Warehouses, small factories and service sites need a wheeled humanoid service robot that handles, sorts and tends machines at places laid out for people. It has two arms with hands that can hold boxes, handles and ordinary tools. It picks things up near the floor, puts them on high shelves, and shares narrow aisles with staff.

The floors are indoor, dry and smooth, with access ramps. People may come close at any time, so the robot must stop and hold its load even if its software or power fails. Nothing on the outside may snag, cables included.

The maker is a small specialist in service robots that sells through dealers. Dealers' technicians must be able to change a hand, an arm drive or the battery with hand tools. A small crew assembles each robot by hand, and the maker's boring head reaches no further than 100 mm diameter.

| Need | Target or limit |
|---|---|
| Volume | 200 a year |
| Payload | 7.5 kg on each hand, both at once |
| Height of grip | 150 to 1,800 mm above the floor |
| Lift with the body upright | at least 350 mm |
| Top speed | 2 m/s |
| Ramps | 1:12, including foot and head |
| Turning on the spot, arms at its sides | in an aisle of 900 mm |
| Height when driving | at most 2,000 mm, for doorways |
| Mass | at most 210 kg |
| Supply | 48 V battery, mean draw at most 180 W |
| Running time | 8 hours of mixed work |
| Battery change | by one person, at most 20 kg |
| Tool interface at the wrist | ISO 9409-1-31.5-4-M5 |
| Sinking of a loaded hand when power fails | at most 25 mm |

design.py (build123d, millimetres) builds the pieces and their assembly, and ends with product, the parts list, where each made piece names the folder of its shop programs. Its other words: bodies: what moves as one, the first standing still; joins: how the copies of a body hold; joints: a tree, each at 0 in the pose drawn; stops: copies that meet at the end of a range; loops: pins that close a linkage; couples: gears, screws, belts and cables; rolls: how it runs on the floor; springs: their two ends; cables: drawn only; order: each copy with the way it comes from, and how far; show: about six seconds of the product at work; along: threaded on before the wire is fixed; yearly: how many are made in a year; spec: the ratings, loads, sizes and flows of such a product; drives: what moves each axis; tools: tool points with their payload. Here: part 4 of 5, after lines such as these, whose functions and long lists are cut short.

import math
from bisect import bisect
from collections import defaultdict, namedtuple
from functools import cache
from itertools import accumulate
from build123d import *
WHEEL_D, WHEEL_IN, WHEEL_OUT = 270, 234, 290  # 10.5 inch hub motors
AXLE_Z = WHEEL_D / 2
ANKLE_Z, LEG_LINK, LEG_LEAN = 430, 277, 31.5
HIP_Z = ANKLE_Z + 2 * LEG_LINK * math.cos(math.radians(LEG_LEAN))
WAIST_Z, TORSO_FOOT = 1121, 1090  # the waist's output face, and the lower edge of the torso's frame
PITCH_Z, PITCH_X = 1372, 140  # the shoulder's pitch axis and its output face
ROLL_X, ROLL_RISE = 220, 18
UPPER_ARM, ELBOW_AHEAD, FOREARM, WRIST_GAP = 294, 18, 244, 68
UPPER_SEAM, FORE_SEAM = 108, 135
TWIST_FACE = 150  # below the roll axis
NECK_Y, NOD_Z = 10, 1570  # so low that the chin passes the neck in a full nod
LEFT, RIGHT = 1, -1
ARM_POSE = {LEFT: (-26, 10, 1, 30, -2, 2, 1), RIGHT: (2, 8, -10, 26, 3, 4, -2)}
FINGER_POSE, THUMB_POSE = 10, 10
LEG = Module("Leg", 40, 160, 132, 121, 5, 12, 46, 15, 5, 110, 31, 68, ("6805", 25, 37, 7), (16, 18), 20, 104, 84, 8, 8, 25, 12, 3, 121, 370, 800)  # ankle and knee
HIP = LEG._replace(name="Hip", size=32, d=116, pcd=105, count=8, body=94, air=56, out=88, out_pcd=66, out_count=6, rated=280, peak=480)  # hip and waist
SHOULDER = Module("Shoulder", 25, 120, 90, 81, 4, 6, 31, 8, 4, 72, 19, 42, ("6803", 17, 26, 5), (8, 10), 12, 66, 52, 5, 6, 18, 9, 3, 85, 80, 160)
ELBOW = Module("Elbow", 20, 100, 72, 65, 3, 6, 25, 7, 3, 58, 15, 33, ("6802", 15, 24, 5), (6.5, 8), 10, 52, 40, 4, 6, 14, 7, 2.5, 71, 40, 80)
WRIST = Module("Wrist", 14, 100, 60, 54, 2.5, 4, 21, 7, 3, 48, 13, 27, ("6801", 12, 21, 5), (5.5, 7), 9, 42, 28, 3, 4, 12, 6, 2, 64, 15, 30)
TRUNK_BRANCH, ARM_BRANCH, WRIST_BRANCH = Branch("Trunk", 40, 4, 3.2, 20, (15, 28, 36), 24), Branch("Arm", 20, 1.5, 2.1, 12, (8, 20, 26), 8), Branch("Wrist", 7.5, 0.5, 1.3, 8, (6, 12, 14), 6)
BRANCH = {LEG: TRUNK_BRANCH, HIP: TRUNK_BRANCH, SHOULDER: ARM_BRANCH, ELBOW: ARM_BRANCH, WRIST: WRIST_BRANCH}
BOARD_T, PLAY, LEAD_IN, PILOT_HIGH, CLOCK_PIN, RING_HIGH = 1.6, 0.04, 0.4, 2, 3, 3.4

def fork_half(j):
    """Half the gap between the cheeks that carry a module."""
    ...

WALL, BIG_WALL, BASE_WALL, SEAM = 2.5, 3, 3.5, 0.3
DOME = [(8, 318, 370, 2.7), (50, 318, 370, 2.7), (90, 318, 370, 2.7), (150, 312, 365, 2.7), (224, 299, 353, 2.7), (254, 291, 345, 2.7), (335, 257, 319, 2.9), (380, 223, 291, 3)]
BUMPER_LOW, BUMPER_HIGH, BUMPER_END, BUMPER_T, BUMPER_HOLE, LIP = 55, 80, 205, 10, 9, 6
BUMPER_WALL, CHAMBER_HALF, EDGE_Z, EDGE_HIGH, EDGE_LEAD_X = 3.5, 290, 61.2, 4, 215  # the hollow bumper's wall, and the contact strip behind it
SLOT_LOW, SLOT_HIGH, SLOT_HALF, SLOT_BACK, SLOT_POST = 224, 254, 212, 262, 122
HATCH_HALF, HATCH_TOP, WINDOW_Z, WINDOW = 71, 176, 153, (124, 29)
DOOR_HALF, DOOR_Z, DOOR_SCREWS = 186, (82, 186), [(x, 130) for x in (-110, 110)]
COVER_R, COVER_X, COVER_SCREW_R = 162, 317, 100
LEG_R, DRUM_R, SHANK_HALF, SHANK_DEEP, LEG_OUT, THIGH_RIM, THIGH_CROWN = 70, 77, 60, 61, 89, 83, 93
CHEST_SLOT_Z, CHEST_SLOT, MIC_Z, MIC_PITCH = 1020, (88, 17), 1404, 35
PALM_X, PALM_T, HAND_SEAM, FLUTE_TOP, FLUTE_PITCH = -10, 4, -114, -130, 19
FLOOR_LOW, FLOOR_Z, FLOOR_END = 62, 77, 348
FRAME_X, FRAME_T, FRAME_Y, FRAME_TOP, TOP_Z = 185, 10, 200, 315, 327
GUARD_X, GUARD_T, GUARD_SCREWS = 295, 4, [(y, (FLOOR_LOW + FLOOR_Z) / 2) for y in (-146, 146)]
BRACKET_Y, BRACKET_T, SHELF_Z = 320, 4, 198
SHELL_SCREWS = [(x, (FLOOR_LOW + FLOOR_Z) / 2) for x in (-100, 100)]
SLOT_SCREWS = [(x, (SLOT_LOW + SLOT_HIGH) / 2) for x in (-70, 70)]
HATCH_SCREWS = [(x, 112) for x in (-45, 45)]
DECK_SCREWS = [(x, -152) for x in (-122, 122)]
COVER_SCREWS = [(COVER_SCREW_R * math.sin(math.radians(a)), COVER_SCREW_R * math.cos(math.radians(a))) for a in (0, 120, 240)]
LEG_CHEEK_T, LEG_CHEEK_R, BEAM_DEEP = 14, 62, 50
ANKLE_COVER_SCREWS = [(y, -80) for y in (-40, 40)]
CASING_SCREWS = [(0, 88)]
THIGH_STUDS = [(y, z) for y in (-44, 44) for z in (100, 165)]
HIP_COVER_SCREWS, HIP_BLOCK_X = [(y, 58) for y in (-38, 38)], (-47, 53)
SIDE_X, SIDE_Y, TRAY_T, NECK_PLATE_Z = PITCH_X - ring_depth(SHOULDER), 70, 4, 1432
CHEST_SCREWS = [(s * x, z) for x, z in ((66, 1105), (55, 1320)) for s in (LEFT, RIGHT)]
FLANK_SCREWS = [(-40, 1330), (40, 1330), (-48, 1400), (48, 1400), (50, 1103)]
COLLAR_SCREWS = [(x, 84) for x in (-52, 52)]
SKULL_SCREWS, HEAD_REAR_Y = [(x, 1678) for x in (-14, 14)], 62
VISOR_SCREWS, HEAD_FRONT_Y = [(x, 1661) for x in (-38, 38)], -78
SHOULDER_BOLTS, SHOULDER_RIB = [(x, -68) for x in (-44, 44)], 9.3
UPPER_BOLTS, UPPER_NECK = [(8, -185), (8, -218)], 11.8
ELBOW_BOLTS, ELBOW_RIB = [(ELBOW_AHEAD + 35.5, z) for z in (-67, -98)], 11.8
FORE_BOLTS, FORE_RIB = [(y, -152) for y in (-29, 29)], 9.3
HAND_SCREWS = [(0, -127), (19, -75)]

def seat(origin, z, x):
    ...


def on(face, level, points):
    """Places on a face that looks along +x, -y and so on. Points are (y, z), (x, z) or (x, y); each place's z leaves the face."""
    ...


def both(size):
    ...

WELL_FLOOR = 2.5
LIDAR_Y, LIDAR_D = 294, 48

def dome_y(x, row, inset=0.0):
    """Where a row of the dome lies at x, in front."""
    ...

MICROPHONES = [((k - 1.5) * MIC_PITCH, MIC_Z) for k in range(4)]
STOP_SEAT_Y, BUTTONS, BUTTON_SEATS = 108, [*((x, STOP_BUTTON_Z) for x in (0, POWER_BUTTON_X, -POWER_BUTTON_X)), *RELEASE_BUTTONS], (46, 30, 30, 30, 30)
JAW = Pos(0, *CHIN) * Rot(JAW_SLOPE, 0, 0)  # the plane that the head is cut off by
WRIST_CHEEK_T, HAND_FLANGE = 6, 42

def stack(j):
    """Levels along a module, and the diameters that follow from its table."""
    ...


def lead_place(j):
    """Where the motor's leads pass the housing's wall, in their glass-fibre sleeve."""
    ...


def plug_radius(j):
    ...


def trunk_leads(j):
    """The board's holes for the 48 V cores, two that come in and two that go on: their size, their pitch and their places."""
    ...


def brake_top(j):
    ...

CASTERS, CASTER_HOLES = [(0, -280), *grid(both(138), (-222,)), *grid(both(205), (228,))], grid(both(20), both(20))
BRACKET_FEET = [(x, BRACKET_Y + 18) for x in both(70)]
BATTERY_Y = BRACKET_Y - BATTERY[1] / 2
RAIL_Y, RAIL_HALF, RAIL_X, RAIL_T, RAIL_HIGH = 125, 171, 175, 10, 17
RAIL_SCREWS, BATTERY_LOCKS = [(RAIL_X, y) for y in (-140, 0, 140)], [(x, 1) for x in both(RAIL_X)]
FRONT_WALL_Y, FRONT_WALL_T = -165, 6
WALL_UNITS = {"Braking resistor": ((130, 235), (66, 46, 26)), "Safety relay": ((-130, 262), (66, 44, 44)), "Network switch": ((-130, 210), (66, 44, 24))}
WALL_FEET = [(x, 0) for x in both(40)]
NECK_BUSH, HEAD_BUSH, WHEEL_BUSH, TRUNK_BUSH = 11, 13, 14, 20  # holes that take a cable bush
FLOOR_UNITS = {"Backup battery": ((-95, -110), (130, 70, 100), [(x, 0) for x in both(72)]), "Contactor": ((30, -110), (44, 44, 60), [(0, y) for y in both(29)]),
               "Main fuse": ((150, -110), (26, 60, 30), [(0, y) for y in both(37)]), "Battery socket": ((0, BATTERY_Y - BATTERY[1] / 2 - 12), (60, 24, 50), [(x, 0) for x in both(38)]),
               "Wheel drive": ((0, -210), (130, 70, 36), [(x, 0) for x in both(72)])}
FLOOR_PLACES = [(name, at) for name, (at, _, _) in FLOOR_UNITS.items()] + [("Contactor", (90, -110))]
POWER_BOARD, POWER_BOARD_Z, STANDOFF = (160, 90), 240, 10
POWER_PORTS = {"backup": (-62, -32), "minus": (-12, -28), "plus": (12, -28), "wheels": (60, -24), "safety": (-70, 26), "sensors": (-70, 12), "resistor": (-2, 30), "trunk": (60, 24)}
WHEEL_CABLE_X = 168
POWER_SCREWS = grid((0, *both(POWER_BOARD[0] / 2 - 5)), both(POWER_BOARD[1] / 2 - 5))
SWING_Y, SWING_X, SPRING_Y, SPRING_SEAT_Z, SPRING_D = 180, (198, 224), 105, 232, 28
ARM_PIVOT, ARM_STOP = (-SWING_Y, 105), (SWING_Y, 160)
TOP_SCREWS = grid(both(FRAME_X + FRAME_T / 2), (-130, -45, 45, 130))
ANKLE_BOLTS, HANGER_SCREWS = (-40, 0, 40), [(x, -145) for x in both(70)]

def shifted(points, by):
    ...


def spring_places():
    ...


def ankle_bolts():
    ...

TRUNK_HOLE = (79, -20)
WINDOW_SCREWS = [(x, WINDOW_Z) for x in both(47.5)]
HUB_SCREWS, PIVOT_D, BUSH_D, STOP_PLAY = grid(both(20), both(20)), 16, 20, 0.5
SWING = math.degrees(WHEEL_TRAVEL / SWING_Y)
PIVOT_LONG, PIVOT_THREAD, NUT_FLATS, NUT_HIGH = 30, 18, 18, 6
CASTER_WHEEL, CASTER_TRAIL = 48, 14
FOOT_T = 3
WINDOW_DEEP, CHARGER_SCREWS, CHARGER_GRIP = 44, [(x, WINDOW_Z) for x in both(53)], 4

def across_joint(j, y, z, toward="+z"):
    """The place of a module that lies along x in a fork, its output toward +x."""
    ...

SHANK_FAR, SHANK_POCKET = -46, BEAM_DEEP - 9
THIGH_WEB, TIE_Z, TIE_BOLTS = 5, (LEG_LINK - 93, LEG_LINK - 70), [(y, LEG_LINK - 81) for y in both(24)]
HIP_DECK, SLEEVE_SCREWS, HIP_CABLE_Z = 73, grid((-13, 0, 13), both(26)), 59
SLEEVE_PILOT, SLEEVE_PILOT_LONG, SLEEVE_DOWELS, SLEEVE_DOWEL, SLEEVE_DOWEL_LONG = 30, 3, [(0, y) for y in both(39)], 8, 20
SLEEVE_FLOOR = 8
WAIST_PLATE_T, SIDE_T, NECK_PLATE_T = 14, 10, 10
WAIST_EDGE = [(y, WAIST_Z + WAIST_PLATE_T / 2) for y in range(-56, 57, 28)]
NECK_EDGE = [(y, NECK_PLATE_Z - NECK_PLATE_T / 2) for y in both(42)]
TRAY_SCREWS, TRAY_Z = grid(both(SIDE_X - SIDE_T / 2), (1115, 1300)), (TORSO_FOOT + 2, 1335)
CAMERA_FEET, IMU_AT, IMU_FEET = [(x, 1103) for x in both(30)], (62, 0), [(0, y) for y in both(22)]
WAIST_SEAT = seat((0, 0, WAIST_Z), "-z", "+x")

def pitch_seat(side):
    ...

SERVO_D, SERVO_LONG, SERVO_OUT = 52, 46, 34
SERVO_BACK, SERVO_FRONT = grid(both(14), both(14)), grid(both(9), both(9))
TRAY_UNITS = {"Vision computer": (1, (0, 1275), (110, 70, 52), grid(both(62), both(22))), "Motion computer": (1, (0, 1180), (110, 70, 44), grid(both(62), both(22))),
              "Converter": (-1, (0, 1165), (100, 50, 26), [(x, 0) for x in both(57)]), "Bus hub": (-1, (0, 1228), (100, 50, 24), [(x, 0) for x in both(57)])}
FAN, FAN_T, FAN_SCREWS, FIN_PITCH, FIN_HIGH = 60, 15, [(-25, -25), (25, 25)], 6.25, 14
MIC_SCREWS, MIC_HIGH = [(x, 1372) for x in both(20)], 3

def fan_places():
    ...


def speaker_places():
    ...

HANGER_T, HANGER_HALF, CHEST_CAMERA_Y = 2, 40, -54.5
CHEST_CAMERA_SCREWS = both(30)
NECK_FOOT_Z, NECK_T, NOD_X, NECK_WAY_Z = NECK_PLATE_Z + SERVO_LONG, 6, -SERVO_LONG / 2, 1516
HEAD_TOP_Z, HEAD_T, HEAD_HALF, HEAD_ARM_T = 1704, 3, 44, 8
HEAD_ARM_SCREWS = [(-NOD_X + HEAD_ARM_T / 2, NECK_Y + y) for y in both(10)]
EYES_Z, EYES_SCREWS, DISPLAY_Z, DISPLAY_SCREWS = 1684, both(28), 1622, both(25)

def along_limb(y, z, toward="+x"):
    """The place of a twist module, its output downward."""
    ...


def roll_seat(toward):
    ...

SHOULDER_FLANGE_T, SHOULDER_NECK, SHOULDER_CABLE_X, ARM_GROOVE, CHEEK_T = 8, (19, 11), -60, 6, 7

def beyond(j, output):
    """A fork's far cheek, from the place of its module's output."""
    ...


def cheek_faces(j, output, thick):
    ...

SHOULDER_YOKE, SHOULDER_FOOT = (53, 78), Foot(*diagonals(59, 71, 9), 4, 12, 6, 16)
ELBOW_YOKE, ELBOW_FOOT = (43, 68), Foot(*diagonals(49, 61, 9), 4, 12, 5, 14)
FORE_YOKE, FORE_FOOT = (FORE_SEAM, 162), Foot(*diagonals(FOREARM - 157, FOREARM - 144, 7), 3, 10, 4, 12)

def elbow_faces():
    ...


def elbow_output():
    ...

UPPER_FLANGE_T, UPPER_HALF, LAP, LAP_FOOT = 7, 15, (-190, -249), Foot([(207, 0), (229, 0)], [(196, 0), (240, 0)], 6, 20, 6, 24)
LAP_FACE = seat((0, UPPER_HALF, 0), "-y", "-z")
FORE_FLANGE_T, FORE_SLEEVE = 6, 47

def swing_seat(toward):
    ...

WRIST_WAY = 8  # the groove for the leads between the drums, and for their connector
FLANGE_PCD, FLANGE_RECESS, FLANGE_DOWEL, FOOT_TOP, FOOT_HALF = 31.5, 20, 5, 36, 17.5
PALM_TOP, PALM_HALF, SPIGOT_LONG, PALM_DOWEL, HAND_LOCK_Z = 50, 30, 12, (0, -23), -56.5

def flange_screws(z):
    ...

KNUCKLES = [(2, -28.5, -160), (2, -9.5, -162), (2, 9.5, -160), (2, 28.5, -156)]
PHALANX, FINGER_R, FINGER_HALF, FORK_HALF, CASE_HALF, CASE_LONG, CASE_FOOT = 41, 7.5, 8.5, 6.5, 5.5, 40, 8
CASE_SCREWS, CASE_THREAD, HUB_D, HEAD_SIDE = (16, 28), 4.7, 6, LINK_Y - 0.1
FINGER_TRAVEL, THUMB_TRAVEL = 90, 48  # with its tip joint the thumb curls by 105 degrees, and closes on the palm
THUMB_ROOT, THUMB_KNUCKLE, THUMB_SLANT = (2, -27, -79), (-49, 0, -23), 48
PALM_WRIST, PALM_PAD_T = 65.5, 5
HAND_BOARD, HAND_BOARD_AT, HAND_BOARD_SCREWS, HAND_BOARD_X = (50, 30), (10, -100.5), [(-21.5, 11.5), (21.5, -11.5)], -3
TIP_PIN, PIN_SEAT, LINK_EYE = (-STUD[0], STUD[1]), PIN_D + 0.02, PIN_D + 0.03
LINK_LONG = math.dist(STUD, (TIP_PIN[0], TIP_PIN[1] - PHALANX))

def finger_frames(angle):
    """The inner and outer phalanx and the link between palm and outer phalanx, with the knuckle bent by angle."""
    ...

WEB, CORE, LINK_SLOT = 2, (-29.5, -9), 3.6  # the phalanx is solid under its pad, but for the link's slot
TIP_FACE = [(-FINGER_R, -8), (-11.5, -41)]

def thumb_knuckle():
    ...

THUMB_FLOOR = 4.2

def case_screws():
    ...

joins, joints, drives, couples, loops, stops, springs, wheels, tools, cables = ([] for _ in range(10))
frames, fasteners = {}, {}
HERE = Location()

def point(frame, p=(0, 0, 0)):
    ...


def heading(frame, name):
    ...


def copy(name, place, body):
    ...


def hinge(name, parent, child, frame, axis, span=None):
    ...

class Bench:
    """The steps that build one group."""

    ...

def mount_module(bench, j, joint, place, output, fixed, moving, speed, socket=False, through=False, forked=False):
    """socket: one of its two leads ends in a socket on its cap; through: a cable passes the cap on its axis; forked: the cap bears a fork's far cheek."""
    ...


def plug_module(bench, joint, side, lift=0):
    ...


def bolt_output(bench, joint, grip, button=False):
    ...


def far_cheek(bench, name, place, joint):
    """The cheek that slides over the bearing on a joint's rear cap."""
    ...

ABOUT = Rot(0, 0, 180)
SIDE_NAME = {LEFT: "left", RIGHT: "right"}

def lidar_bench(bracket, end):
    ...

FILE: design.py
def build_base(b):
    floor = b.fit("Floor plate", HERE, "base")
    walls = [b.fit("Side wall", Pos(s * (FRAME_X + FRAME_T / 2), 0, 0), "base", "+z", 20, weld=floor) for s in (LEFT, RIGHT)]
    front = b.fit("Front wall", HERE, "base", "+z", 250, weld=floor)
    joins.extend([front, wall, "weld"] for wall in walls)
    b.bushes("base", front, WHEEL_BUSH, on("-y", FRONT_WALL_Y, [(x, AXLE_Z) for x in both(WHEEL_CABLE_X)]))
    for k, at in enumerate(CASTERS, 1):
        place, fork, wheel = Pos(*at), f"caster {k} fork", f"caster {k} wheels"
        axle = place * seat((0, CASTER_TRAIL, CASTER_WHEEL / 2), "+x", "+y")
        twin = copy("Caster wheels", axle, wheel)
        b.step([copy("Caster plate", place, "base"), copy("Caster fork", place, fork), twin], HERE, "-z", 10)
        b.screws("base", place, on("+z", FLOOR_Z, CASTER_HOLES), 5, 20)
        hinge(f"caster {k} swivel", "base", fork, Pos(*at, FLOOR_LOW - 8), "+z")
        hinge(f"caster {k} roll", fork, wheel, axle, "+z")
        wheels.append([f"caster {k} roll", twin])
    arms = {}
    for s, name in SIDE_NAME.items():
        out, arm, wheel = "+x" if s > 0 else "-x", f"{name} wheel arm", f"{name} wheel"
        group, hub = Bench(arm), seat((s * SWING_X[1], 0, AXLE_Z), out, "+y")
        arms[s] = group.fit("Wheel arm", Pos(s * sum(SWING_X) / 2, 0, AXLE_Z), arm)
        pivot, stop = (seat((s * (FRAME_X + FRAME_T), *at), out, "+y") for at in (ARM_PIVOT, ARM_STOP))
        group.fit("Bush", pivot * Pos(0, 0, 0.1), arm, "+z", 35, press=arms[s])
        group.screws(arm, HERE, on("+z", SPRING_SEAT_Z, [(s * sum(SWING_X) / 2, SPRING_Y)]), 12, 16)  # its head centres the spring
        motor = [copy("Hub motor stator", hub, arm), copy("Hub motor wheel", hub, wheel)]
        group.step(motor, hub, "+z", 15)
        group.screws(arm, hub, on("-z", SWING_X[0] - SWING_X[1], HUB_SCREWS), 8, 40)
        b.take(group, HERE, out, 120)
        b.fit("Shoulder screw", pivot, "base", "+z", PIVOT_LONG + 12)
        pin = b.fit("Shoulder screw", stop, "base", "+z", PIVOT_LONG + 12)
        for screw in (pivot, stop):
            b.fit("Lock nut", screw * Pos(0, 0, -FRAME_T - NUT_HIGH), "base", "-z", 9)
        b.fit("Wheel guard", Pos(s * (GUARD_X + GUARD_T / 2), 0, 0), "base", out, 20)
        b.screws("base", HERE, on(out, s * (GUARD_X + GUARD_T), GUARD_SCREWS), 6, 16, True)
        x = s * sum(SWING_X) / 2
        springs.append({"copy": b.fit("Wheel spring", Pos(x, SPRING_Y, SPRING_SEAT_Z), arm, "+z", 15), "from": [arm, [x, SPRING_Y, SPRING_SEAT_Z]], "to": ["base", [x, SPRING_Y, FRAME_TOP]]})
        hinge(f"{name} suspension", "base", arm, Pos(x, *ARM_PIVOT), "+x", both(round(SWING, 2)))
        stops.extend({"joint": f"{name} suspension", "at": at, "between": [arms[s], pin]} for at in both(round(SWING, 2)))
        hinge(wheel, arm, wheel, Pos(s * WHEEL_IN, 0, AXLE_Z), "+x")
        drives.append({"joint": wheel, "by": motor, "rated": 20, "peak": 50, "speed": round(math.degrees(2000 / AXLE_Z)), "brake": True})
        wheels.append([wheel, motor[1]])
    for name, at in FLOOR_PLACES:
        b.fit(name, Pos(*at, FLOOR_Z), "base", "+z", 250)
        b.screws("base", Pos(*at, FLOOR_Z), on("+z", FOOT_T, FLOOR_UNITS[name][2]), 5, 12)
    for turn in (HERE, ABOUT):
        rail = Pos(0, RAIL_Y, FLOOR_Z) * turn
        b.fit("Battery rail", rail, "base", "-x", 60)
        b.screws("base", rail, on("+z", RAIL_HIGH, RAIL_SCREWS), 5, 25)
    for name, (at, _) in WALL_UNITS.items():
        place = on("-y", FRONT_WALL_Y, [at])[0]
        b.fit(name, place, "base", "+z", 10)
        b.screws("base", place, on("+z", FOOT_T, WALL_FEET), 4, 8)
    panel_place = seat((0, FRONT_WALL_Y, POWER_BOARD_Z), "-y", "+x")
    b.step([copy("Standoff", panel_place * Pos(*p), "base") for p in POWER_SCREWS], panel_place, "+z", 8)
    b.fit("Power board", panel_place * Pos(0, 0, STANDOFF), "base", "+z", 10)
    b.screws("base", panel_place, on("+z", STANDOFF + BOARD_T, POWER_SCREWS), 3, 6)
    top = Bench("top plate")
    top.bushes("base", top.fit("Top plate", HERE, "base"), TRUNK_BUSH, on("-z", FRAME_TOP, [TRUNK_HOLE]))
    top.screws("base", HERE, on("-z", FRAME_TOP, spring_places()), 12, 16)  # their heads centre the springs
    top.take(lidar_bench("Lidar hanger", ABOUT), HERE, "-z", 10)
    top.screws("base", ABOUT, on("-z", FRAME_TOP - BRACKET_T, HANGER_SCREWS), 6, 16, True)
    b.take(top, HERE, "+z", 30)
    b.screws("base", HERE, on("+z", TOP_Z, TOP_SCREWS), 6, 25)


FOOT = Pos(0, 0, ANKLE_Z)
SHANK = FOOT * Rot(-LEG_LEAN, 0, 0)
THIGH = SHANK * Pos(0, 0, LEG_LINK) * Rot(2 * LEG_LEAN, 0, 0)
PELVIS = Pos(0, 0, HIP_Z)
# Where two modules' leads meet: in the shank's pocket, in the thigh cheek's pocket, on the upper arm, inside the forearm's cheek and in the wrist's waist
SHANK_SOCKET = seat((SHANK_FAR + TRUNK_BRANCH.connector[0] / 2, SHANK_POCKET - TRUNK_BRANCH.connector[1] / 2, (LEG_LINK - TRUNK_BRANCH.connector[2]) / 2), "+z", "+x")
THIGH_SOCKET = seat((fork_half(LEG) + THIGH_WEB + TRUNK_BRANCH.connector[0] / 2, 0, 102), "+z", "+x")
UPPER_SOCKET, FORE_SOCKET = seat((-UPPER_NECK - ARM_BRANCH.connector[1] / 2, -UPPER_HALF, -231), "+z", "+y"), seat((fork_half(WRIST), 0, -174), "-x", "-z")
WRIST_SOCKET = Rot(0, 0, 45) * seat((-WRIST_BRANCH.connector[2] / 2, 25, (WRIST_BRANCH.connector[0] - WRIST_GAP - WRIST_WAY) / 2), "+x", "+z")


def build_leg(b):
    half, outer = fork_half(LEG), fork_half(LEG) + LEG_CHEEK_T
    shank = Bench("shank")
    beam = shank.fit("Shank", SHANK, "shank")
    mount_module(shank, LEG, "ankle", SHANK * across_joint(LEG, 0, 0), FOOT * across_joint(LEG, 0, 0, "-z"), "shank", "base", 45, forked=True)
    mount_module(shank, LEG, "knee", SHANK * across_joint(LEG, 0, LEG_LINK, "-z"), THIGH * across_joint(LEG, 0, 0), "shank", "thigh", 60, forked=True)
    shank.socket(TRUNK_BRANCH, SHANK * SHANK_SOCKET, "shank", beam, "-x")
    shank.plug(TRUNK_BRANCH, SHANK * SHANK_SOCKET, "shank", "-x")
    for turn in (HERE, ABOUT):
        casing = shank.fit("Shank casing", SHANK * turn, "shank", "-y", 80)
        shank.screws("shank", SHANK * turn, on("-y", -BEAM_DEEP - WELL_FLOOR, CASING_SCREWS), 4, 8, True)
        shank.fit("Screw cap", SHANK * turn * on("-y", 1 - SHANK_DEEP, CASING_SCREWS)[0], "shank", "+z", 8, press=casing)
    b.fit("Ankle drive cheek", FOOT, "base", "+z", 20)
    b.screws("base", HERE, on("-z", FRAME_TOP, [p for p in ankle_bolts() if p[0] > 0]), 8, 25)
    b.take(shank, HERE, "-x", 20)
    bolt_output(b, "ankle", LEG_CHEEK_T)
    far_cheek(b, "Ankle bearing cheek", FOOT * ABOUT, "ankle")
    b.screws("base", HERE, on("-z", FRAME_TOP, [p for p in ankle_bolts() if p[0] < 0]), 8, 25)
    hip = Bench("hip")
    hip_block = hip.fit("Hip block", PELVIS, "hip")
    for spot in SLEEVE_DOWELS:
        hip.fit(f"Dowel {SLEEVE_DOWEL}x{SLEEVE_DOWEL_LONG}", PELVIS * Pos(*spot, HIP_DECK + SLEEVE_FLOOR - SLEEVE_DOWEL_LONG), "hip", "+z", SLEEVE_DOWEL_LONG, press=hip_block)
    mount_module(hip, HIP, "hip", PELVIS * across_joint(HIP, 0, 0), THIGH * across_joint(HIP, 0, LEG_LINK, "-z"), "hip", "thigh", 60, forked=True)
    hip.fit("Hip cover", PELVIS, "hip", "-x", 120)
    hip.screws("hip", PELVIS, on("-x", HIP_BLOCK_X[0] - WELL_FLOOR, HIP_COVER_SCREWS), 3, 8, True)
    hip.fit("Waist sleeve", PELVIS * Pos(0, 0, HIP_DECK), "hip", "+z", 20)
    hip.screws("hip", PELVIS, on("+z", HIP_DECK + SLEEVE_FLOOR, SLEEVE_SCREWS), 6, 18)
    mount_module(hip, HIP, "waist", WAIST_SEAT * ABOUT, WAIST_SEAT, "hip", "torso", 60, through=True)  # it is lowered over the hip's lead, which runs on to the bus hub
    b.socket(TRUNK_BRANCH, THIGH * THIGH_SOCKET, "thigh", b.fit("Thigh drive cheek", THIGH, "thigh", "+x", 20), "+x")
    bolt_output(b, "knee", LEG_CHEEK_T)
    b.fit("Cross tie", THIGH, "thigh", "-x", 20)
    b.screws("thigh", THIGH, on("+x", outer, TIE_BOLTS), 8, 30)
    b.take(hip, HERE, "-x", 20)
    bolt_output(b, "hip", LEG_CHEEK_T)
    b.plug(TRUNK_BRANCH, THIGH * THIGH_SOCKET, "thigh", "+x")
    far_cheek(b, "Thigh bearing cheek", THIGH * ABOUT, "hip")
    b.screws("thigh", THIGH, on("-x", -outer, TIE_BOLTS), 8, 30)
    for turn, cheek in ((HERE, "Thigh drive cheek-1"), (ABOUT, "Thigh bearing cheek-1")):
        tips = on("-x", outer, THIGH_STUDS)
        grommets = [b.fit("Grommet", THIGH * turn * p, "thigh", "-z", LEG_CHEEK_T + 2, glue=cheek) for p in tips]
        balls = b.cover("Thigh cover", THIGH * turn, "thigh", "+x", 30, THIGH * turn, tips, 4, studs=True)
        joins.extend([ball, grommet, "snap"] for ball, grommet in zip(balls, grommets))
        b.fit("Ankle cover", FOOT * turn, "base", "+x", 30)
        b.screws("base", FOOT * turn, on("+x", outer + WELL_FLOOR, ANKLE_COVER_SCREWS), 4, 10, True)
    hinge("ankle", "base", "shank", FOOT, "-x", (-LEG_LEAN, 80 - LEG_LEAN))
    hinge("knee", "shank", "thigh", THIGH, "+x", (-2 * LEG_LEAN, 150 - 2 * LEG_LEAN))
    hinge("hip", "thigh", "hip", PELVIS, "+x", (-50, 90))
    hinge("waist", "hip", "torso", WAIST_SEAT, "-z", both(170))


def close_base(b):
    for end in (HERE, ABOUT):
        b.cover("Deck", end, "base", "-y", 330, end, on("-z", TOP_Z, DECK_SCREWS), 4)
        b.screws("base", end, on("-z", FRAME_TOP, DECK_SCREWS), 4, 18)
    front = lidar_bench("Sensor bracket", HERE)
    front.fit("Base camera", Pos(0, -BRACKET_Y, WINDOW_Z), "base", "-y", 10)
    front.screws("base", HERE, on("+y", BRACKET_T - BRACKET_Y, WINDOW_SCREWS), 4, 10)
    front.cover("Hatch", HERE, "base", "-y", 50, HERE, on("+y", -BRACKET_Y, HATCH_SCREWS), 4)
    front.screws("base", HERE, on("+y", BRACKET_T - BRACKET_Y, HATCH_SCREWS), 4, 10)
    b.take(front, HERE, "+z", 20)
    b.screws("base", HERE, on("+z", FLOOR_Z + BRACKET_T, [(x, -y) for x, y in BRACKET_FEET]), 6, 16, True)
    for end, name in ((HERE, "Base shell"), (ABOUT, "Rear shell")):
        shell = Bench(name.lower() + " with bumper")
        skin = shell.fit(name, end, "base")
        shell.fit("Safety edge", end, "base", "-y", 180, glue=skin)
        bumper = shell.fit("Bumper", end, "base", "-y", 180, glue=skin)
        b.take(shell, end, "-y", 380)
        b.screws("base", end, on("-y", -FLOOR_END - WELL_FLOOR, SHELL_SCREWS), 4, 10, True)
        b.screws("base", end, on("-y", -SLOT_BACK, SLOT_SCREWS), 4, 8, True)
        for x, z in SHELL_SCREWS:
            b.fit("Bumper plug", end * on("-y", round(dome_y(x, DOME[1], -BUMPER_T)), [(x, z)])[0], "base", "+z", 12, press=bumper)
    for s in (LEFT, RIGHT):
        place = seat((s * COVER_X, 0, AXLE_Z), "+x" if s > 0 else "-x", "+y" if s > 0 else "-y")
        b.fit("Wheel cover", place, "base", "+z", 40)
        b.screws("base", place, on("+z", GUARD_X + GUARD_T - COVER_X + WELL_FLOOR, COVER_SCREWS), 4, 8, True)
    pack, battery = Bench("battery with charging block"), Pos(0, BATTERY_Y, FLOOR_Z + RAIL_T)
    pack.fit("Main battery", battery, "base")
    pack.fit("Charging block", ABOUT * Pos(0, -BRACKET_Y, WINDOW_Z), "base", "-y", 10)
    pack.screws("base", HERE, on("+y", BRACKET_Y + CHARGER_GRIP, CHARGER_SCREWS), 4, 10)
    b.take(pack, HERE, "+y", 450)
    b.screws("base", battery, on("+y", RAIL_Y + RAIL_HALF + FOOT_T - BATTERY_Y, BATTERY_LOCKS), 5, 12)
    b.fit("Battery door", ABOUT, "base", "-y", 70)
    b.screws("base", HERE, on("+y", BRACKET_Y + WELL_FLOOR, DOOR_SCREWS), 4, 10, True)

def build_finger(bench, name, frame, body, hub, angle, inner_name="Inner phalanx", travel=FINGER_TRAVEL):
    """The two phalanges, their link and their pads, on a drive that is already there."""
    inner_body, outer_body, link_body = (f"{name} {part}" for part in ("inner", "outer", "link"))
    inner, outer, link = (frame * f for f in finger_frames(angle))
    tip = Bench(name + " tip")
    phalanx = tip.fit("Outer phalanx", outer, outer_body)
    tip.fit("Pin 2x6", outer * on("+y", FORK_HALF - 6.1, [TIP_PIN])[0], outer_body, "+z", 8, glue=phalanx)  # by retaining compound
    tip.fit("Finger link", link, link_body, "+y", 3)
    a, c = Vector(TIP_FACE[0][0], 0, TIP_FACE[0][1]), Vector(TIP_FACE[1][0], 0, TIP_FACE[1][1])
    tip.fit("Finger pad", outer * Location(Plane(a + (c - a) * 0.55, x_dir=(0, 1, 0), z_dir=((c - a).Z, 0, -(c - a).X))), outer_body, "+z", 5, glue=phalanx)
    bench.take(tip, frame, "+y", 10)
    channel = bench.fit(inner_name, inner, inner_body, "+x", 22)
    key = bench.fit("Drive key", inner, inner_body, "+y", 20, press=channel)
    joins.append([key, hub, "press"])
    bench.fit("Pin 2x16", inner * seat((0, -8, -PHALANX), "+y", "+x"), inner_body, "+z", 20, glue=channel)  # by retaining compound
    bench.fit("Finger pad", inner * seat((-FINGER_R, 0, sum(CORE) / 2), "-x", "+y"), inner_body, "+z", 5, glue=channel)
    hinge(name, body, inner_body, frame, "+y", (-angle, travel - angle))
    hinge(name + " tip", inner_body, outer_body, outer, "+y")
    hinge(name + " link", body, link_body, link, "+y")
    loops.append({"between": [link_body, outer_body], "at": point(link, (0, 0, -LINK_LONG)), "axis": heading(link, "+y")})


def finger_drive(bench, joint, frame, body, hub_frame, hub_body, side=None):
    unit = [copy("Finger drive case", frame, body), copy("Finger drive hub", hub_frame, hub_body)]
    bench.step(unit, frame, side, 20)
    # The motor stalls at 8 mN m and runs free at 13000 rpm: through 640:1 at 32 % that is 1.6 N m and 120 degrees a second, and half that speed at the rated torque.
    drives.append({"joint": joint, "by": unit, "rated": 0.9, "peak": 1.5, "speed": 110, "brake": True})
    frames[joint + " frame"] = frame
    return unit[1]


FINGERS = ("index", "middle", "ring", "little")


def build_hand(s, frame):
    name = SIDE_NAME[s]
    b, hand, turn = Bench(name + " hand"), name + " hand", HERE if s > 0 else ABOUT
    at = lambda p: frame * Pos(s * p[0], *p[1:]) * turn
    back, palm_side = ("+x", "-x") if s > 0 else ("-x", "+x")
    palm = b.fit(f"{name.title()} palm", frame, hand)
    b.fit("Hand socket", frame, hand, "+z", 22, glue=palm)
    for finger, where in zip(FINGERS, KNUCKLES):
        digit, joint = Bench(f"{name} {finger}"), f"{name} {finger}"
        hub = finger_drive(digit, joint, at(where), hand, at(where) * Rot(0, FINGER_POSE, 0), joint + " inner")
        build_finger(digit, joint, at(where), hand, hub, FINGER_POSE)
        b.take(digit, frame, back, 25)
    b.screws(hand, frame, on(palm_side, s * (PALM_X + 2.1), case_screws()[:-2]), 2, 6)
    root, thumb, base = at(THUMB_ROOT), name + " thumb", name + " thumb base"
    swing = frame * seat((s * THUMB_ROOT[0], *THUMB_ROOT[1:]), "+y", back)
    swing_hub = finger_drive(b, thumb + " swing", swing, hand, swing, base, "+x")
    b.screws(hand, frame, on(palm_side, s * (PALM_X + 2.1), case_screws()[-2:]), 2, 6)
    digit, knuckle = Bench(thumb), root * thumb_knuckle()
    fork = digit.fit("Thumb base", root, base)
    hub = finger_drive(digit, thumb, knuckle, base, knuckle * Rot(0, THUMB_POSE, 0), thumb + " inner", "-y")
    digit.screws(base, knuckle, on("-x", -CASE_FOOT - THUMB_FLOOR, [(0, z) for z in CASE_SCREWS]), 2, 8)
    build_finger(digit, thumb, knuckle, base, hub, THUMB_POSE, "Thumb phalanx", THUMB_TRAVEL)
    b.take(digit, root, "-x", 30)
    key = b.fit("Drive key", root * Rot(90, 0, 0), base, "-y", 20, press=fork)
    joins.append([key, swing_hub, "press"])
    hinge(thumb + " swing", hand, base, root, "+z" if s > 0 else "-z", (0, 90))
    b.fit("Hand board", frame * seat((s * HAND_BOARD_X, *HAND_BOARD_AT), back, "+y" if s > 0 else "-y"), hand, "+z", 20)
    b.screws(hand, frame, on(back, s * (HAND_BOARD_X + BOARD_T), shifted(HAND_BOARD_SCREWS, HAND_BOARD_AT)), 2, 6)
    b.cover(f"{name.title()} hand back", frame, hand, back, 30, frame, on(palm_side, s * (PALM_X + PALM_T), HAND_SCREWS), 3)
    b.screws(hand, frame, on(palm_side, s * (PALM_X + 1.8), HAND_SCREWS), 3, 6, True)
    b.fit("Palm pad", frame * seat((s * (PALM_X - PALM_PAD_T / 2), 0, 0), "+x", "+y"), hand, "-z" if s > 0 else "+z", 6, glue=palm)  # self-adhesive: it peels off the screws
    tools.append({"on": palm, "at": point(frame, (s * -35, 0, -140)), "payload_kg": 7.5})
    frames[base + " frame"] = root
    return b


def clam_shells(bench, frame, body, shell, lid, axis, level, bolts, length):
    near, far = ("+x", "-x") if axis == "x" else ("-y", "+y")
    sign = 1 if axis == "x" else -1
    bench.cover(shell, frame, body, near, 60, frame, on(far, sign * level, bolts), 3)
    bench.fit(lid, frame, body, far, 60)
    bench.screws(body, frame, on(far, -sign * (level + WELL_FLOOR), bolts), 3, length)


def build_arm(b, s):
    name, pose = SIDE_NAME[s], ARM_POSE[s]
    pitch, roll, twist, bend, turn, nod, swing = pose
    link, fork, upper, elbow, fore, wrist, hand = (f"{name} {part}" for part in ARM_LINKS)
    axes = [f"{name} {axis}" for axis in ARM_AXES]
    at_pitch = Pos(0, 0, PITCH_Z) * Rot(-pitch, 0, 0)
    at_link = at_pitch * Pos(s * ROLL_X, 0, ROLL_RISE)
    at_fork = at_link * Rot(0, -s * roll, 0)
    at_upper = at_fork * Rot(0, 0, -s * twist)
    at_elbow = at_upper * Pos(0, -ELBOW_AHEAD, -UPPER_ARM) * Rot(-bend, 0, 0)
    at_fore = at_elbow * Pos(0, ELBOW_AHEAD, 0) * Rot(0, 0, -s * turn)
    at_wrist = at_fore * Pos(0, 0, -FOREARM) * Rot(-nod, 0, 0)
    at_hand = at_wrist * Pos(0, 0, -WRIST_GAP) * Rot(0, -s * swing, 0)
    out, inward = ("+x", "-x") if s > 0 else ("-x", "+x")
    frames.update({f"{name} {part} frame": at for part, at in zip(ARM_LINKS, (at_link, at_fork, at_upper, at_elbow, at_fore, at_wrist, at_hand))})

    mount_module(b, SHOULDER, axes[0], pitch_seat(s), at_pitch * seat((s * PITCH_X, 0, 0), inward, "+z"), "torso", link, 120, socket=True, through=True)
    b.fit(f"{name.title()} flank", HERE, "torso", out, 90)
    b.screws("torso", HERE, on(out, s * (SIDE_X + WELL_FLOOR), FLANK_SCREWS), 4, 10)
    b.steps[-1]["travel"] = 90
    b.fit(f"{name.title()} shoulder link", at_link, link, out, 40)
    bolt_output(b, axes[0], SHOULDER_FLANGE_T)
    roll_output = at_fork * roll_seat("-z")
    mount_module(b, SHOULDER, axes[1], at_link * roll_seat(inward), roll_output, link, fork, 120, forked=True)
    plug_module(b, axes[0], "-y" if s > 0 else "+y")  # from behind, over the rear tray

    arm = Bench(name + " arm")
    shoulder_yoke = arm.fit("Shoulder yoke", at_fork, fork)
    mount_module(arm, ELBOW, axes[2], at_fork * along_limb(0, -TWIST_FACE), at_upper * along_limb(0, -TWIST_FACE), fork, upper, 150, socket=True)
    arm.fit("Upper arm flange", at_upper, upper, "-z", 10)
    bolt_output(arm, axes[2], UPPER_FLANGE_T)
    upper_arm = arm.fit("Upper arm", at_upper, upper, "-y", 20)
    arm.foot(upper, LAP_FOOT, at_upper * LAP_FACE, upper_arm)
    mount_module(arm, ELBOW, axes[3], at_upper * across_joint(ELBOW, -ELBOW_AHEAD, -UPPER_ARM), at_elbow * elbow_output(), upper, elbow, 150, forked=True)
    arm.socket(ARM_BRANCH, at_upper * UPPER_SOCKET, upper, upper_arm, "+y")
    arm.plug(ARM_BRANCH, at_upper * UPPER_SOCKET, upper, "+y")
    arm.fit("Elbow drive cheek", at_elbow, elbow, "+x", 10)
    bolt_output(arm, axes[3], CHEEK_T, True)
    elbow_yoke = arm.fit("Elbow yoke", at_elbow, elbow, "-x", 80)
    near, far = (at_elbow * face for face in elbow_faces())
    arm.foot(elbow, ELBOW_FOOT, near, elbow_yoke)
    far_cheek(arm, "Elbow bearing cheek", at_elbow, axes[3])
    arm.foot(elbow, ELBOW_FOOT, far, elbow_yoke)
    mount_module(arm, WRIST, axes[4], at_elbow * along_limb(ELBOW_AHEAD, -FORE_SEAM, "+y"), at_fore * along_limb(0, -FORE_SEAM), elbow, fore, 180, socket=True)
    plug_module(arm, axes[4], "+x", 14)  # from behind the elbow, over the yoke's rim
    forearm_yoke = arm.fit("Forearm yoke", at_fore, fore, "-z", 10)
    bolt_output(arm, axes[4], FORE_FLANGE_T)
    nod_output, swing_output = at_fore * across_joint(WRIST, 0, -FOREARM), at_hand * seat((0, -fork_half(WRIST), 0), "+y", "-z")
    drums = Bench(name + " wrist drums")
    wrist_body = drums.fit("Wrist body", at_wrist, wrist)
    mount_module(drums, WRIST, axes[5], at_wrist * across_joint(WRIST, 0, 0, "-z"), nod_output, wrist, fore, 180, forked=True)
    mount_module(drums, WRIST, axes[6], at_wrist * swing_seat("+z"), swing_output, wrist, hand, 180)
    drums.socket(WRIST_BRANCH, at_wrist * WRIST_SOCKET, wrist, wrist_body, "-y")
    drums.plug(WRIST_BRANCH, at_wrist * WRIST_SOCKET, wrist, "-y")
    near, far = cheek_faces(WRIST, nod_output, WRIST_CHEEK_T)
    arm.socket(WRIST_BRANCH, at_fore * FORE_SOCKET, fore, arm.fit("Forearm drive cheek", nod_output, fore, "-z", 10))
    arm.foot(fore, FORE_FOOT, near, forearm_yoke)
    arm.plug(WRIST_BRANCH, at_fore * FORE_SOCKET, fore, "+y")
    arm.take(drums, at_fore, "-x", 10)
    bolt_output(arm, axes[5], WRIST_CHEEK_T, True)
    far_cheek(arm, "Forearm bearing cheek", beyond(WRIST, nod_output), axes[5])
    arm.foot(fore, FORE_FOOT, far, forearm_yoke)
    wrist_yoke = arm.fit("Wrist yoke", at_hand, hand, "-y", 70)
    bolt_output(arm, axes[6], WRIST_CHEEK_T, True)
    arm.fit("Wrist cap", at_hand, hand, "-y", 20, glue=wrist_yoke)  # by tape that peels off
    doweled = Bench(name + " hand adapter")
    adapter = doweled.fit("Hand adapter", at_hand, hand)
    doweled.fit(f"Dowel {FLANGE_DOWEL}x14", at_hand * Pos(0, FLANGE_PCD / 2, -PALM_TOP), hand, "+z", 15, press=adapter)
    doweled.fit("Dowel 4x12", at_hand * Pos(*PALM_DOWEL, -PALM_TOP - 5), hand, "-z", 15, press=adapter)
    doweled.fit("Hand plug", at_hand, hand, "-z", 12, glue=adapter)
    arm.take(doweled, at_hand, "-z", 10)
    arm.screws(hand, at_hand, flange_screws(3 - PALM_TOP), 5, 10, True)
    arm.take(build_hand(s, at_hand), at_hand, "-z", SPIGOT_LONG + 5)
    arm.screws(hand, at_hand, on("+y", PALM_HALF - 5.5, [(0, HAND_LOCK_Z)]), 5, 20)
    clam_shells(arm, at_fore, fore, "Forearm shell", "Forearm lid", "x", FORE_RIB, FORE_BOLTS, 25)
    arm.fit("Elbow guard", at_elbow, elbow, "-y", 40, glue=elbow_yoke)
    clam_shells(arm, at_elbow, elbow, "Elbow shell", "Elbow lid", "x", ELBOW_RIB, ELBOW_BOLTS, 30)
    clam_shells(arm, at_upper, upper, "Upper arm shell", "Upper arm lid", "x", UPPER_NECK, UPPER_BOLTS, 30)

    near, far = cheek_faces(SHOULDER, roll_output, CHEEK_T)
    b.fit("Shoulder drive cheek", roll_output, fork, "-z", 10)
    bolt_output(b, axes[1], CHEEK_T, True)
    plug_module(arm, axes[2], "+z")  # with the arm held 45 under its place: the lead's slack then lies as a loop in the yoke
    b.steps.append({"group": arm.name, "steps": arm.steps})
    b.lead(["@" + arm.name], at_fork, ("-z", 45), ("+y", 150))
    b.foot(fork, SHOULDER_FOOT, near, shoulder_yoke)
    far_cheek(b, "Shoulder bearing cheek", beyond(SHOULDER, roll_output), axes[1])
    b.foot(fork, SHOULDER_FOOT, far, shoulder_yoke)
    clam_shells(b, at_fork, fork, f"{name.title()} shoulder front", f"{name.title()} shoulder rear", "y", SHOULDER_RIB, SHOULDER_BOLTS, 25)

    side_y, side_z = "-y" if s > 0 else "+y", "-z" if s > 0 else "+z"
    chain = ["torso", link, fork, upper, elbow, fore, wrist, hand]
    lines = [(at_pitch * Pos(s * PITCH_X, 0, 0), "-x"), (at_fork, side_y), (at_upper * Pos(0, 0, -TWIST_FACE), side_z), (at_elbow, "-x"), (at_fore * Pos(0, 0, -FORE_SEAM), side_z), (at_wrist, "-x"), (at_hand, side_y)]
    for k, ((low, high), (frame, axis)) in enumerate(zip(ARM_RANGES, lines)):
        hinge(axes[k], chain[k], chain[k + 1], frame, axis, (low - pose[k], high - pose[k]))


ARM_LINKS = ("shoulder link", "shoulder fork", "upper arm", "elbow fork", "forearm", "wrist", "hand")
ARM_AXES = ("shoulder pitch", "shoulder roll", "upper arm twist", "elbow", "forearm twist", "wrist pitch", "wrist swing")
ARM_RANGES = [both(170), (-10, 130), both(160), (0, 135), both(160), both(60), both(45)]


def tray_place(name):
    side, (x, z), _, _ = TRAY_UNITS[name]
    return seat((x, side * SIDE_Y, z), "-y" if side > 0 else "+y", "+x")


def build_tray(side):
    b = Bench("front tray" if side < 0 else "rear tray")
    b.fit(b.name.capitalize(), HERE, "torso")
    for name, (where, _, _, feet) in TRAY_UNITS.items():
        if where == side:
            b.fit(name, tray_place(name), "torso", "+z", 10)
            b.screws("torso", tray_place(name), on("+z", FOOT_T, feet), 4, 8)
    if side > 0:
        for x, z in fan_places():
            b.fit("Fan", seat((x, SIDE_Y + TRAY_T, z), "+y", "+x"), "torso", "+z", 10)
            b.screws("torso", HERE, on("+y", SIDE_Y + TRAY_T + FAN_T, shifted(FAN_SCREWS, (x, z))), 4, 20)
    else:
        array = b.fit("Microphone array", HERE, "torso", "-y", 10)
        for place in on("-y", -SIDE_Y - TRAY_T - BOARD_T - MIC_HIGH, MICROPHONES):
            b.fit("Microphone gasket", place, "torso", "+z", 5, glue=array)
        b.screws("torso", HERE, on("-y", -SIDE_Y - TRAY_T - BOARD_T, MIC_SCREWS), 3, 5)
        eye = Bench("chest camera")
        eye.fit("Camera hanger", HERE, "torso")
        eye.fit("Chest camera", Pos(0, CHEST_CAMERA_Y, CHEST_SLOT_Z), "torso", "-y", 10)
        eye.screws("torso", HERE, on("+y", CHEST_CAMERA_Y + HANGER_T, [(x, CHEST_SLOT_Z) for x in CHEST_CAMERA_SCREWS]), 3, 6, True)
        b.take(eye, HERE, "+y", 20)
        b.screws("torso", HERE, on("+y", HANGER_T - SIDE_Y, CAMERA_FEET), 3, 6, True)
    return b


YAW_SEAT, NOD_SEAT = Pos(0, NECK_Y, NECK_PLATE_Z), seat((NOD_X, NECK_Y, NOD_Z), "+x", "+y")


def servo(bench, joint, place, fixed, moving, span):
    unit = [copy("Neck servo case", place, fixed), copy("Neck servo output", place, moving)]
    bench.step(unit, place, "+z", 10)
    hinge(joint, fixed, moving, place * Pos(0, 0, SERVO_LONG), "+z", span)
    drives.append({"joint": joint, "by": unit, "rated": 4, "peak": 8, "speed": 120, "brake": False})


def build_neck():
    b = Bench("neck and head")
    deck = b.fit("Neck plate", HERE, "torso")
    servo(b, "neck yaw", YAW_SEAT, "torso", "neck", both(90))
    b.screws("torso", YAW_SEAT, on("-z", -NECK_PLATE_T, SERVO_BACK), 3, 16)
    bracket = b.fit("Neck bracket", Pos(0, NECK_Y, 0), "neck", "+z", 10)
    b.bushes("neck", bracket, NECK_BUSH, [*on("+z", NECK_FOOT_Z + NECK_T, [(0, NECK_Y)]), *on("-x", NOD_X - NECK_T, [(NECK_Y, NECK_WAY_Z), (NECK_Y, NOD_Z)])])
    b.screws("neck", YAW_SEAT, on("+z", SERVO_LONG + NECK_T, SERVO_FRONT), 3, 12)
    servo(b, "neck pitch", NOD_SEAT, "neck", "head", both(30))
    b.screws("neck", NOD_SEAT, on("-z", -NECK_T, SERVO_BACK), 3, 12)
    b.bushes("head", b.fit("Head arm", HERE, "head", "+x", 10), HEAD_BUSH, on("+x", HEAD_ARM_T - NOD_X, [(NECK_Y, NOD_Z)]))
    b.screws("head", NOD_SEAT, on("+z", SERVO_LONG + HEAD_ARM_T, SERVO_FRONT), 3, 14)
    b.fit("Neck sleeve", HERE, "torso", "+z", 290, glue=deck)
    b.cover("Collar", HERE, "torso", "+z", 290, HERE, on("-z", NECK_PLATE_Z, COLLAR_SCREWS), 4)
    b.screws("torso", HERE, on("-z", NECK_PLATE_Z - NECK_PLATE_T, COLLAR_SCREWS), 4, 16)
    face = Bench("head frame")
    face.fit("Head frame", HERE, "head")
    for name, z, spots in (("Stereo camera", EYES_Z, EYES_SCREWS), ("Display", DISPLAY_Z, DISPLAY_SCREWS)):
        face.fit(name, Pos(0, HEAD_FRONT_Y, z), "head", "-y", 10)
        face.screws("head", HERE, on("+y", HEAD_FRONT_Y + HEAD_T, [(x, z) for x in spots]), 3, 8, True)
    b.take(face, HERE, "+z", 150)
    b.screws("head", HERE, on("+z", HEAD_TOP_Z + HEAD_T, HEAD_ARM_SCREWS), 4, 8)
    b.cover("Visor", HERE, "head", "-y", 100, HERE, on("+y", HEAD_FRONT_Y, VISOR_SCREWS), 3, [("Jaw plate", JAW, "-z")])
    b.screws("head", HERE, on("+y", HEAD_FRONT_Y + HEAD_T, VISOR_SCREWS), 3, 8, True)
    b.fit("Skull", HERE, "head", "+y", 130)
    b.screws("head", HERE, on("+y", HEAD_REAR_Y + WELL_FLOOR, SKULL_SCREWS), 3, 6)
    return b


def build_torso(b):
    b.fit("Waist plate", HERE, "torso", "+z", 10)
    bolt_output(b, "waist", WAIST_PLATE_T - 6)
    b.fit("Inertial unit", Pos(*IMU_AT, WAIST_Z + WAIST_PLATE_T), "torso", "+z", 10)
    b.screws("torso", Pos(*IMU_AT, WAIST_Z + WAIST_PLATE_T), on("+z", FOOT_T, IMU_FEET), 3, 10)
    for turn in (HERE, ABOUT):
        b.fit("Torso side", turn, "torso", "+x", 10)
        b.screws("torso", turn, on("+x", SIDE_X, WAIST_EDGE), 6, 20)
    b.take(build_neck(), HERE, "+z", 30)
    for turn in (HERE, ABOUT):
        b.screws("torso", turn, on("+x", SIDE_X, NECK_EDGE), 4, 20)
    b.take(build_tray(-1), HERE, "-y", 40)
    b.screws("torso", HERE, on("-y", -SIDE_Y - TRAY_T, TRAY_SCREWS), 4, 10, True)
    b.cover("Chest", HERE, "torso", "-y", 140, HERE, on("+y", -SIDE_Y - TRAY_T, CHEST_SCREWS), 4, [("Speaker", place, "+z") for place in speaker_places()])
    b.screws("torso", HERE, on("+y", -SIDE_Y, CHEST_SCREWS), 4, 10, True)  # with the back off, their key passes the rear tray's threads
    b.take(build_tray(1), HERE, "+y", 70)
    b.screws("torso", HERE, on("+y", SIDE_Y + TRAY_T, TRAY_SCREWS), 4, 10, True)
    for s in (LEFT, RIGHT):
        build_arm(b, s)
    back = Bench("back")
    back.fit("Back", HERE, "torso")
    for name, place in zip(("Stop button", "Power button", "Reset button", "Release button", "Release button"), on("+y", STOP_SEAT_Y + BIG_WALL, BUTTONS)):
        back.fit(name, place, "torso", "+z", 45)
        back.fit("Panel nut", place, "torso", "-z", 40)
    b.take(back, HERE, "+y", 130)
    b.screws("torso", HERE, on("+y", SIDE_Y + TRAY_T + WELL_FLOOR, CHEST_SCREWS), 4, 8)


line = Bench("robot")
build_base(line)
build_leg(line)
close_base(line)
build_torso(line)


# ================================================================ cables
# Supply rails
#   48 V drives, 80 A peak: main battery - its socket - 80 A fuse - two contactors in series - power board, which fuses the trunk (40 A, 4 mm2), the wheel drive (30 A) and the chopper (15 A).
#     The bus hub fuses the trunk's branches: the waist and each shoulder and elbow (20 A, 1.5 mm2), each wrist and hand (7.5 A, 0.5 mm2, a pair that passes the first four boards by) and the neck (3 A).
#     All cores have PTFE sleeves. The motion computer keeps the sum of the joints' supply currents under each fuse.
#   48 V run, 3 A: the drives' rail - 4 A fuse - the safety relay's two switches in series - one core to every driver board and to the wheel drive. It feeds all twenty brakes, and holds each gate driver's supply on.
#   48 V logic, 4 A: a 10 A fuse - an ideal diode on the power board - fuses for the drivers (2 A), the converter (5 A) and the release buttons (3 A); the stop button leaves it on.
#     The backup battery charges itself from that fuse. A switch on the power board keeps it off the logic until the main battery is pulled or falls under 40 V.
#   12 V, 12 A: the converter in the torso, for computers, fans and speakers. 12 V, 3 A: the power board, for safety relay, contactor coils, network switch, lidars and base camera.
#   12 V, 3 A: each hand board, for its six gear motors. 5 V: the computers' ports, for the upper cameras, display, microphones and inertial unit.
#   Charging, 6 A: the contacts on the main battery - their fuse and blocking diode, which leaves them dead off the dock - the charging port of its protection board. It needs no other supply.
# Loads
#   Each joint's motor (12, 6, 4 or 2 A rated) and brake: their own leads to the driver board in its cap; both encoders are read by chips under that board.
#     A brake lifts with 6 W, and is then held by pulses at a third of its voltage, with 0.7 W. A joint that stands still under load rests on its brake.
#   Driver boards: power, logic, bus and run go from board to board through the hollow shafts: ankle, knee, hip, bus hub, then the waist, and seven joints and the hand in each arm.
#     Each board has one soldered lead that comes in and one that goes on; their crimped contacts are clipped into the connectors once they are threaded.
#   Hub motors with brakes and encoders (15 A): the wheel drive, by one cable each. Braking resistor: the power board's chopper.
#   Neck servos: the bus hub. Inertial unit: the motion computer. Each fan: the computer that it cools. Speakers and microphones: the vision computer.
#   Lidars and base camera: 12 V and Ethernet from the network switch, and from there to the computers by the signal cable, which shares the trunk's way and plugs.
# Stopping, all without the computers
#   Inputs of the safety relay: the stop button's two contacts, by a pair each in the signal cable; both safety edges; each lidar's two field outputs; the braking resistor's thermal contact.
#   Any of them opens both contactors, the run line and the wheel drive's two torque-off inputs: all torque goes and all twenty brakes close, whatever is left on the drives' rail. The neck has none.
#     From 2 m/s the robot then slides 1 m on the level, which the lidars' fields cover; on ramps it slides further, and nothing safe limits its speed there yet. It goes at 0.15 m/s at most where they are muted, and the edges find what lies under their plane.
#   Reset button: the safety relay. It starts only if both contactors' mirror contacts show them open, and closes them once the power board's relay has charged the drives through 47 ohm.
#   Release buttons, while they are held, from either battery and with the drives dead: one lifts both wheel brakes, so that the robot can be pushed;
#     the other, by the free core, lifts the fourteen arm brakes and feeds the hand boards, which then open the fingers. The leg and the waist stay braked.
#   Power button: one pole to the protection board of each battery, which switches it.
# Mean power over a shift, W: computers 60 of their 75, drivers 13, brakes 14, sensors, fans and relays 25, converters' loss 10, motors 50: 172. Nine tenths of 51.2 V x 32 Ah give 8.6 hours.
def cable(d, *legs, finish="black rubber"):
    """A cable along legs (body, frame, corner, corner, ...), bent round each corner."""
    corners = [(body, (frame * Pos(*p)).position) for body, frame, *spots in legs for p in spots]
    ways = [(b - a).normalized() for (_, a), (_, b) in zip(corners, corners[1:])]
    stations = [(*corners[0], ways[0])]
    for (body, p), before, after in zip(corners[1:], ways, ways[1:]):
        reach = 3.05 * d * math.tan(math.radians(before.get_angle(after)) / 2)
        stations += [(body, p - before * reach, before), (body, p + after * reach, after)] if reach > 0.2 else [(body, p, after)]
    stations.append((*corners[-1], ways[-1]))
    cables.append({"d": d, "finish": finish, "through": [[body, [round(v, 2) for v in p], [round(v, 4) for v in to]] for body, p, to in stations]})


LEAN = math.tan(math.radians(25))  # of a supply core where it leaves its board


def board_top(j):
    return stack(j).board + BOARD_T


def plug_end(branch, frame, y=0, x=0):
    """Where a cable leaves the plug of the socket at a frame."""
    return point(frame, (x, y, branch.connector[2]))


def slot_end(j):
    """How far out, and how high over the board, the cores lie when they have turned toward the housing's rim."""
    d = BRANCH[j].sleeve
    rise = max(2 * d + 0.1, 4.3)
    return plug_radius(j) + rise * LEAN + 2 * d, rise


def slot(joint, y=0):
    """Where a lead leaves a module's cap."""
    j, place, _, fixed, _ = frames[joint]
    out, rise = slot_end(j)
    return fixed, place, (out, y, board_top(j) + rise)


def tube(joint, y=0, x=0):
    """The inner end of a module's cable tube, at the board's guard."""
    j, place, _, fixed, _ = frames[joint]
    return fixed, place, (x, y, board_top(j))


WAIST_LEAD = (4.6, 1.8)  # in the waist's tube, beside the trunk and the signal cable
LEAD_WAYS = {"hip": ("block", "tube"), "waist": ("tube",), "shoulder pitch": ("slot", "socket"), "upper arm twist": ("socket", "tube"), "forearm twist": ("socket", "tube")}


def wire_module(joint):
    """The leads of motor and brake, and the supply's cores: those that come in, and those that go on."""
    j, place, _, fixed, _ = frames[joint]
    s, (x, y), top, (out, rise) = stack(j), lead_place(j), board_top(j), slot_end(j)
    cable(j.cap_m, (fixed, place, (x, y, s.wall - 0.5), (x, y, s.board)), finish="orange rubber")
    cable(1.5, (fixed, place, (x, -y, brake_top(j)), (x, -y, s.board)), finish="blue rubber")
    d, (u, v) = (ARM_BRANCH.sleeve, WAIST_LEAD) if joint == "waist" else (BRANCH[j].sleeve, (0, 0))
    holes, arch = [tuple(p.position)[:2] for p in trunk_leads(j)[2]], j.length - 2.2 - d / 2
    for route, pair in zip(LEAD_WAYS.get(joint.removeprefix("left ").removeprefix("right "), ("slot", "tube")), (holes[:2], holes[2:])):
        for (x, y), side, finish in zip(pair, both(math.copysign(0.53 * d, pair[0][1])), ("red plastic", "black plastic")):
            corners = {"socket": [(x, y, j.length)], "slot": [(x + rise * LEAN, y, top + rise), (out, y, top + rise)],
                       "tube": [(x - (arch - top) * LEAN, y, arch), (u, v + side, arch), (u, v + side, arch - 3.1 * d)],
                       "block": [(x + rise * LEAN, y, top + rise), (HIP_CABLE_Z, side - 2.4, top + rise), (HIP_CABLE_Z, side - 2.4, top + rise - 3.1 * d)]}
            cable(d, (fixed, place, (x, y, top), *corners[route]), finish=finish)


def port(name, out=0):
    u, v = POWER_PORTS[name]
    return u, FRONT_WALL_Y - STANDOFF - BOARD_T - out, POWER_BOARD_Z + v


def terminal(name, u, v, out=0):
    """A point on the face of a unit on the front wall."""
    (x, z), (_, _, high) = WALL_UNITS[name]
    return x + u, FRONT_WALL_Y - high - out, z + v

def wire_base():
    run = lambda d, *spots, **look: cable(d, ("base", HERE, *spots), **look)
    under = lambda name, out, z: (port(name), port(name, out), (*port(name, out)[:2], z))
    down = lambda name, u, v, out, z: (terminal(name, u, v), terminal(name, u, v, out), (*terminal(name, u, v, out)[:2], z))
    live = {"finish": "red rubber"}
    run(7, (15, -58, 127), (15, -58, 185), (150, -92, 185), (150, -92, 107), **live)
    run(4, (150, -110, 107), (150, -110, 205), (-60, -110, 205), (-60, -110, 177), **live)
    run(7, (150, -128, 107), (150, -128, 165), (100, -118, 165), (100, -118, 137), **live)
    run(7, (80, -110, 137), (80, -110, 162), (36, -110, 162), (36, -110, 137), **live)
    run(7, *under("plus", 26, 162), (20, -120, 162), (20, -120, 137), **live)
    run(7, *under("minus", 26, 162), (-12, -58, 162), (-12, -58, 127))
    run(4, *under("backup", 16, 150), (-62, -145, 150))
    run(7, *under("wheels", 26, 113))
    run(3, port("safety"), port("safety", 46), terminal("Safety relay", 26, 4, 14), terminal("Safety relay", 26, 4))
    run(3, port("sensors"), port("sensors", 26), terminal("Network switch", 26, 14, 14), terminal("Network switch", 26, 14))
    run(3, *down("Safety relay", -26, -14, 10, 224), terminal("Network switch", -26, 14))  # the signal cable's Ethernet pairs
    run(2.5, *down("Safety relay", 26, -14, 10, 120), (-20, -170, 120), (-20, -100, 120), (8, -100, 120))  # a contactor's coil and mirror contact
    run(2.5, *down("Safety relay", 20, -14, 10, 126), (58, -170, 126), (58, -100, 126), (68, -100, 126))  # the other's
    run(2.5, *down("Safety relay", 14, -14, 10, 172), (-24, -172, 172), (-24, -58, 172), (-24, -58, 127))  # the power button's poles
    run(2.5, *down("Safety relay", 8, -14, 10, 165), (-122, -145, 165))
    into = lambda u, v: (terminal("Safety relay", u, v, 13), terminal("Safety relay", u, v))
    over = lambda x, z: ((x, -100, z), (x, terminal("Safety relay", 0, 0, 13)[1], z))
    run(4, (-50, -230, 113), (-50, -230, 150), *into(2, -8))  # the wheel drive's torque-off inputs, its brakes' supply and their release
    run(2.5, terminal("Braking resistor", -20, 16), terminal("Braking resistor", -20, 16, 31), *into(26, 14))  # thermal contact
    run(3, (-4, 2 - LIDAR_Y, SHELF_Z), (-4, 2 - LIDAR_Y, 182), (-60, -245, 182), *into(14, 14))  # the lidars' field outputs
    run(3, (-4, LIDAR_Y - 2, SHELF_Z), (-4, LIDAR_Y - 2, 184), (-4, 216, 184), (-124, 150, 236), *over(-176, OVER_WALL - 8), *into(-14, 14))
    edge = lambda end: [(-EDGE_LEAD_X, end * (dome_y(EDGE_LEAD_X, DOME[1]) + back), z) for back, z in ((0, EDGE_Z), (17, EDGE_Z), (17, 100))]
    run(2.5, *edge(1), (-175, -235, 200), *into(-26, -4))  # the safety edges
    run(2.5, *edge(-1), (-176, 215, 215), *over(-180, OVER_WALL - 5), *into(-26, 8))
    for s, name in SIDE_NAME.items():
        cable(6, ("base", HERE, (s * 65, -205, 100), (s * 110, -205, 100), (s * WHEEL_CABLE_X, -205, AXLE_Z), (s * WHEEL_CABLE_X, -100, AXLE_Z)),
              (f"{name} wheel arm", HERE, (s * WHEEL_CABLE_X, 0, AXLE_Z), (s * (SWING_X[1] + 4), 0, AXLE_Z)))
    run(4, terminal("Network switch", 0, -10), terminal("Network switch", 0, -10, 45), (-60, -250, 176), (0, 2 - LIDAR_Y, 176), (0, 2 - LIDAR_Y, SHELF_Z))
    run(4, terminal("Network switch", -12, -10), terminal("Network switch", -12, -10, 45), (-60, -250, WINDOW_Z), (0, -280, WINDOW_Z), (0, -BRACKET_Y, WINDOW_Z))
    run(4, terminal("Network switch", -26, -10), terminal("Network switch", -26, -10, 22), (-172, -211, OVER_WALL - 4), (-172, -100, OVER_WALL - 4), (-120, 150, 240), (0, 220, 184), (0, LIDAR_Y - 2, 184), (0, LIDAR_Y - 2, SHELF_Z))
    low = WINDOW_Z - WINDOW[1] / 2
    run(4, (30, BRACKET_Y + 15, low), (30, BRACKET_Y + 15, low - 15), (30, BRACKET_Y, low - 15), **live)  # into the battery's charging port
    run(5, port("resistor"), port("resistor", 42), terminal("Braking resistor", 0, 0, 28), terminal("Braking resistor", 0, 0))


TRUNK, SIGNAL, TRUNK_X, OVER_WALL = 7, 4.5, 80, 307
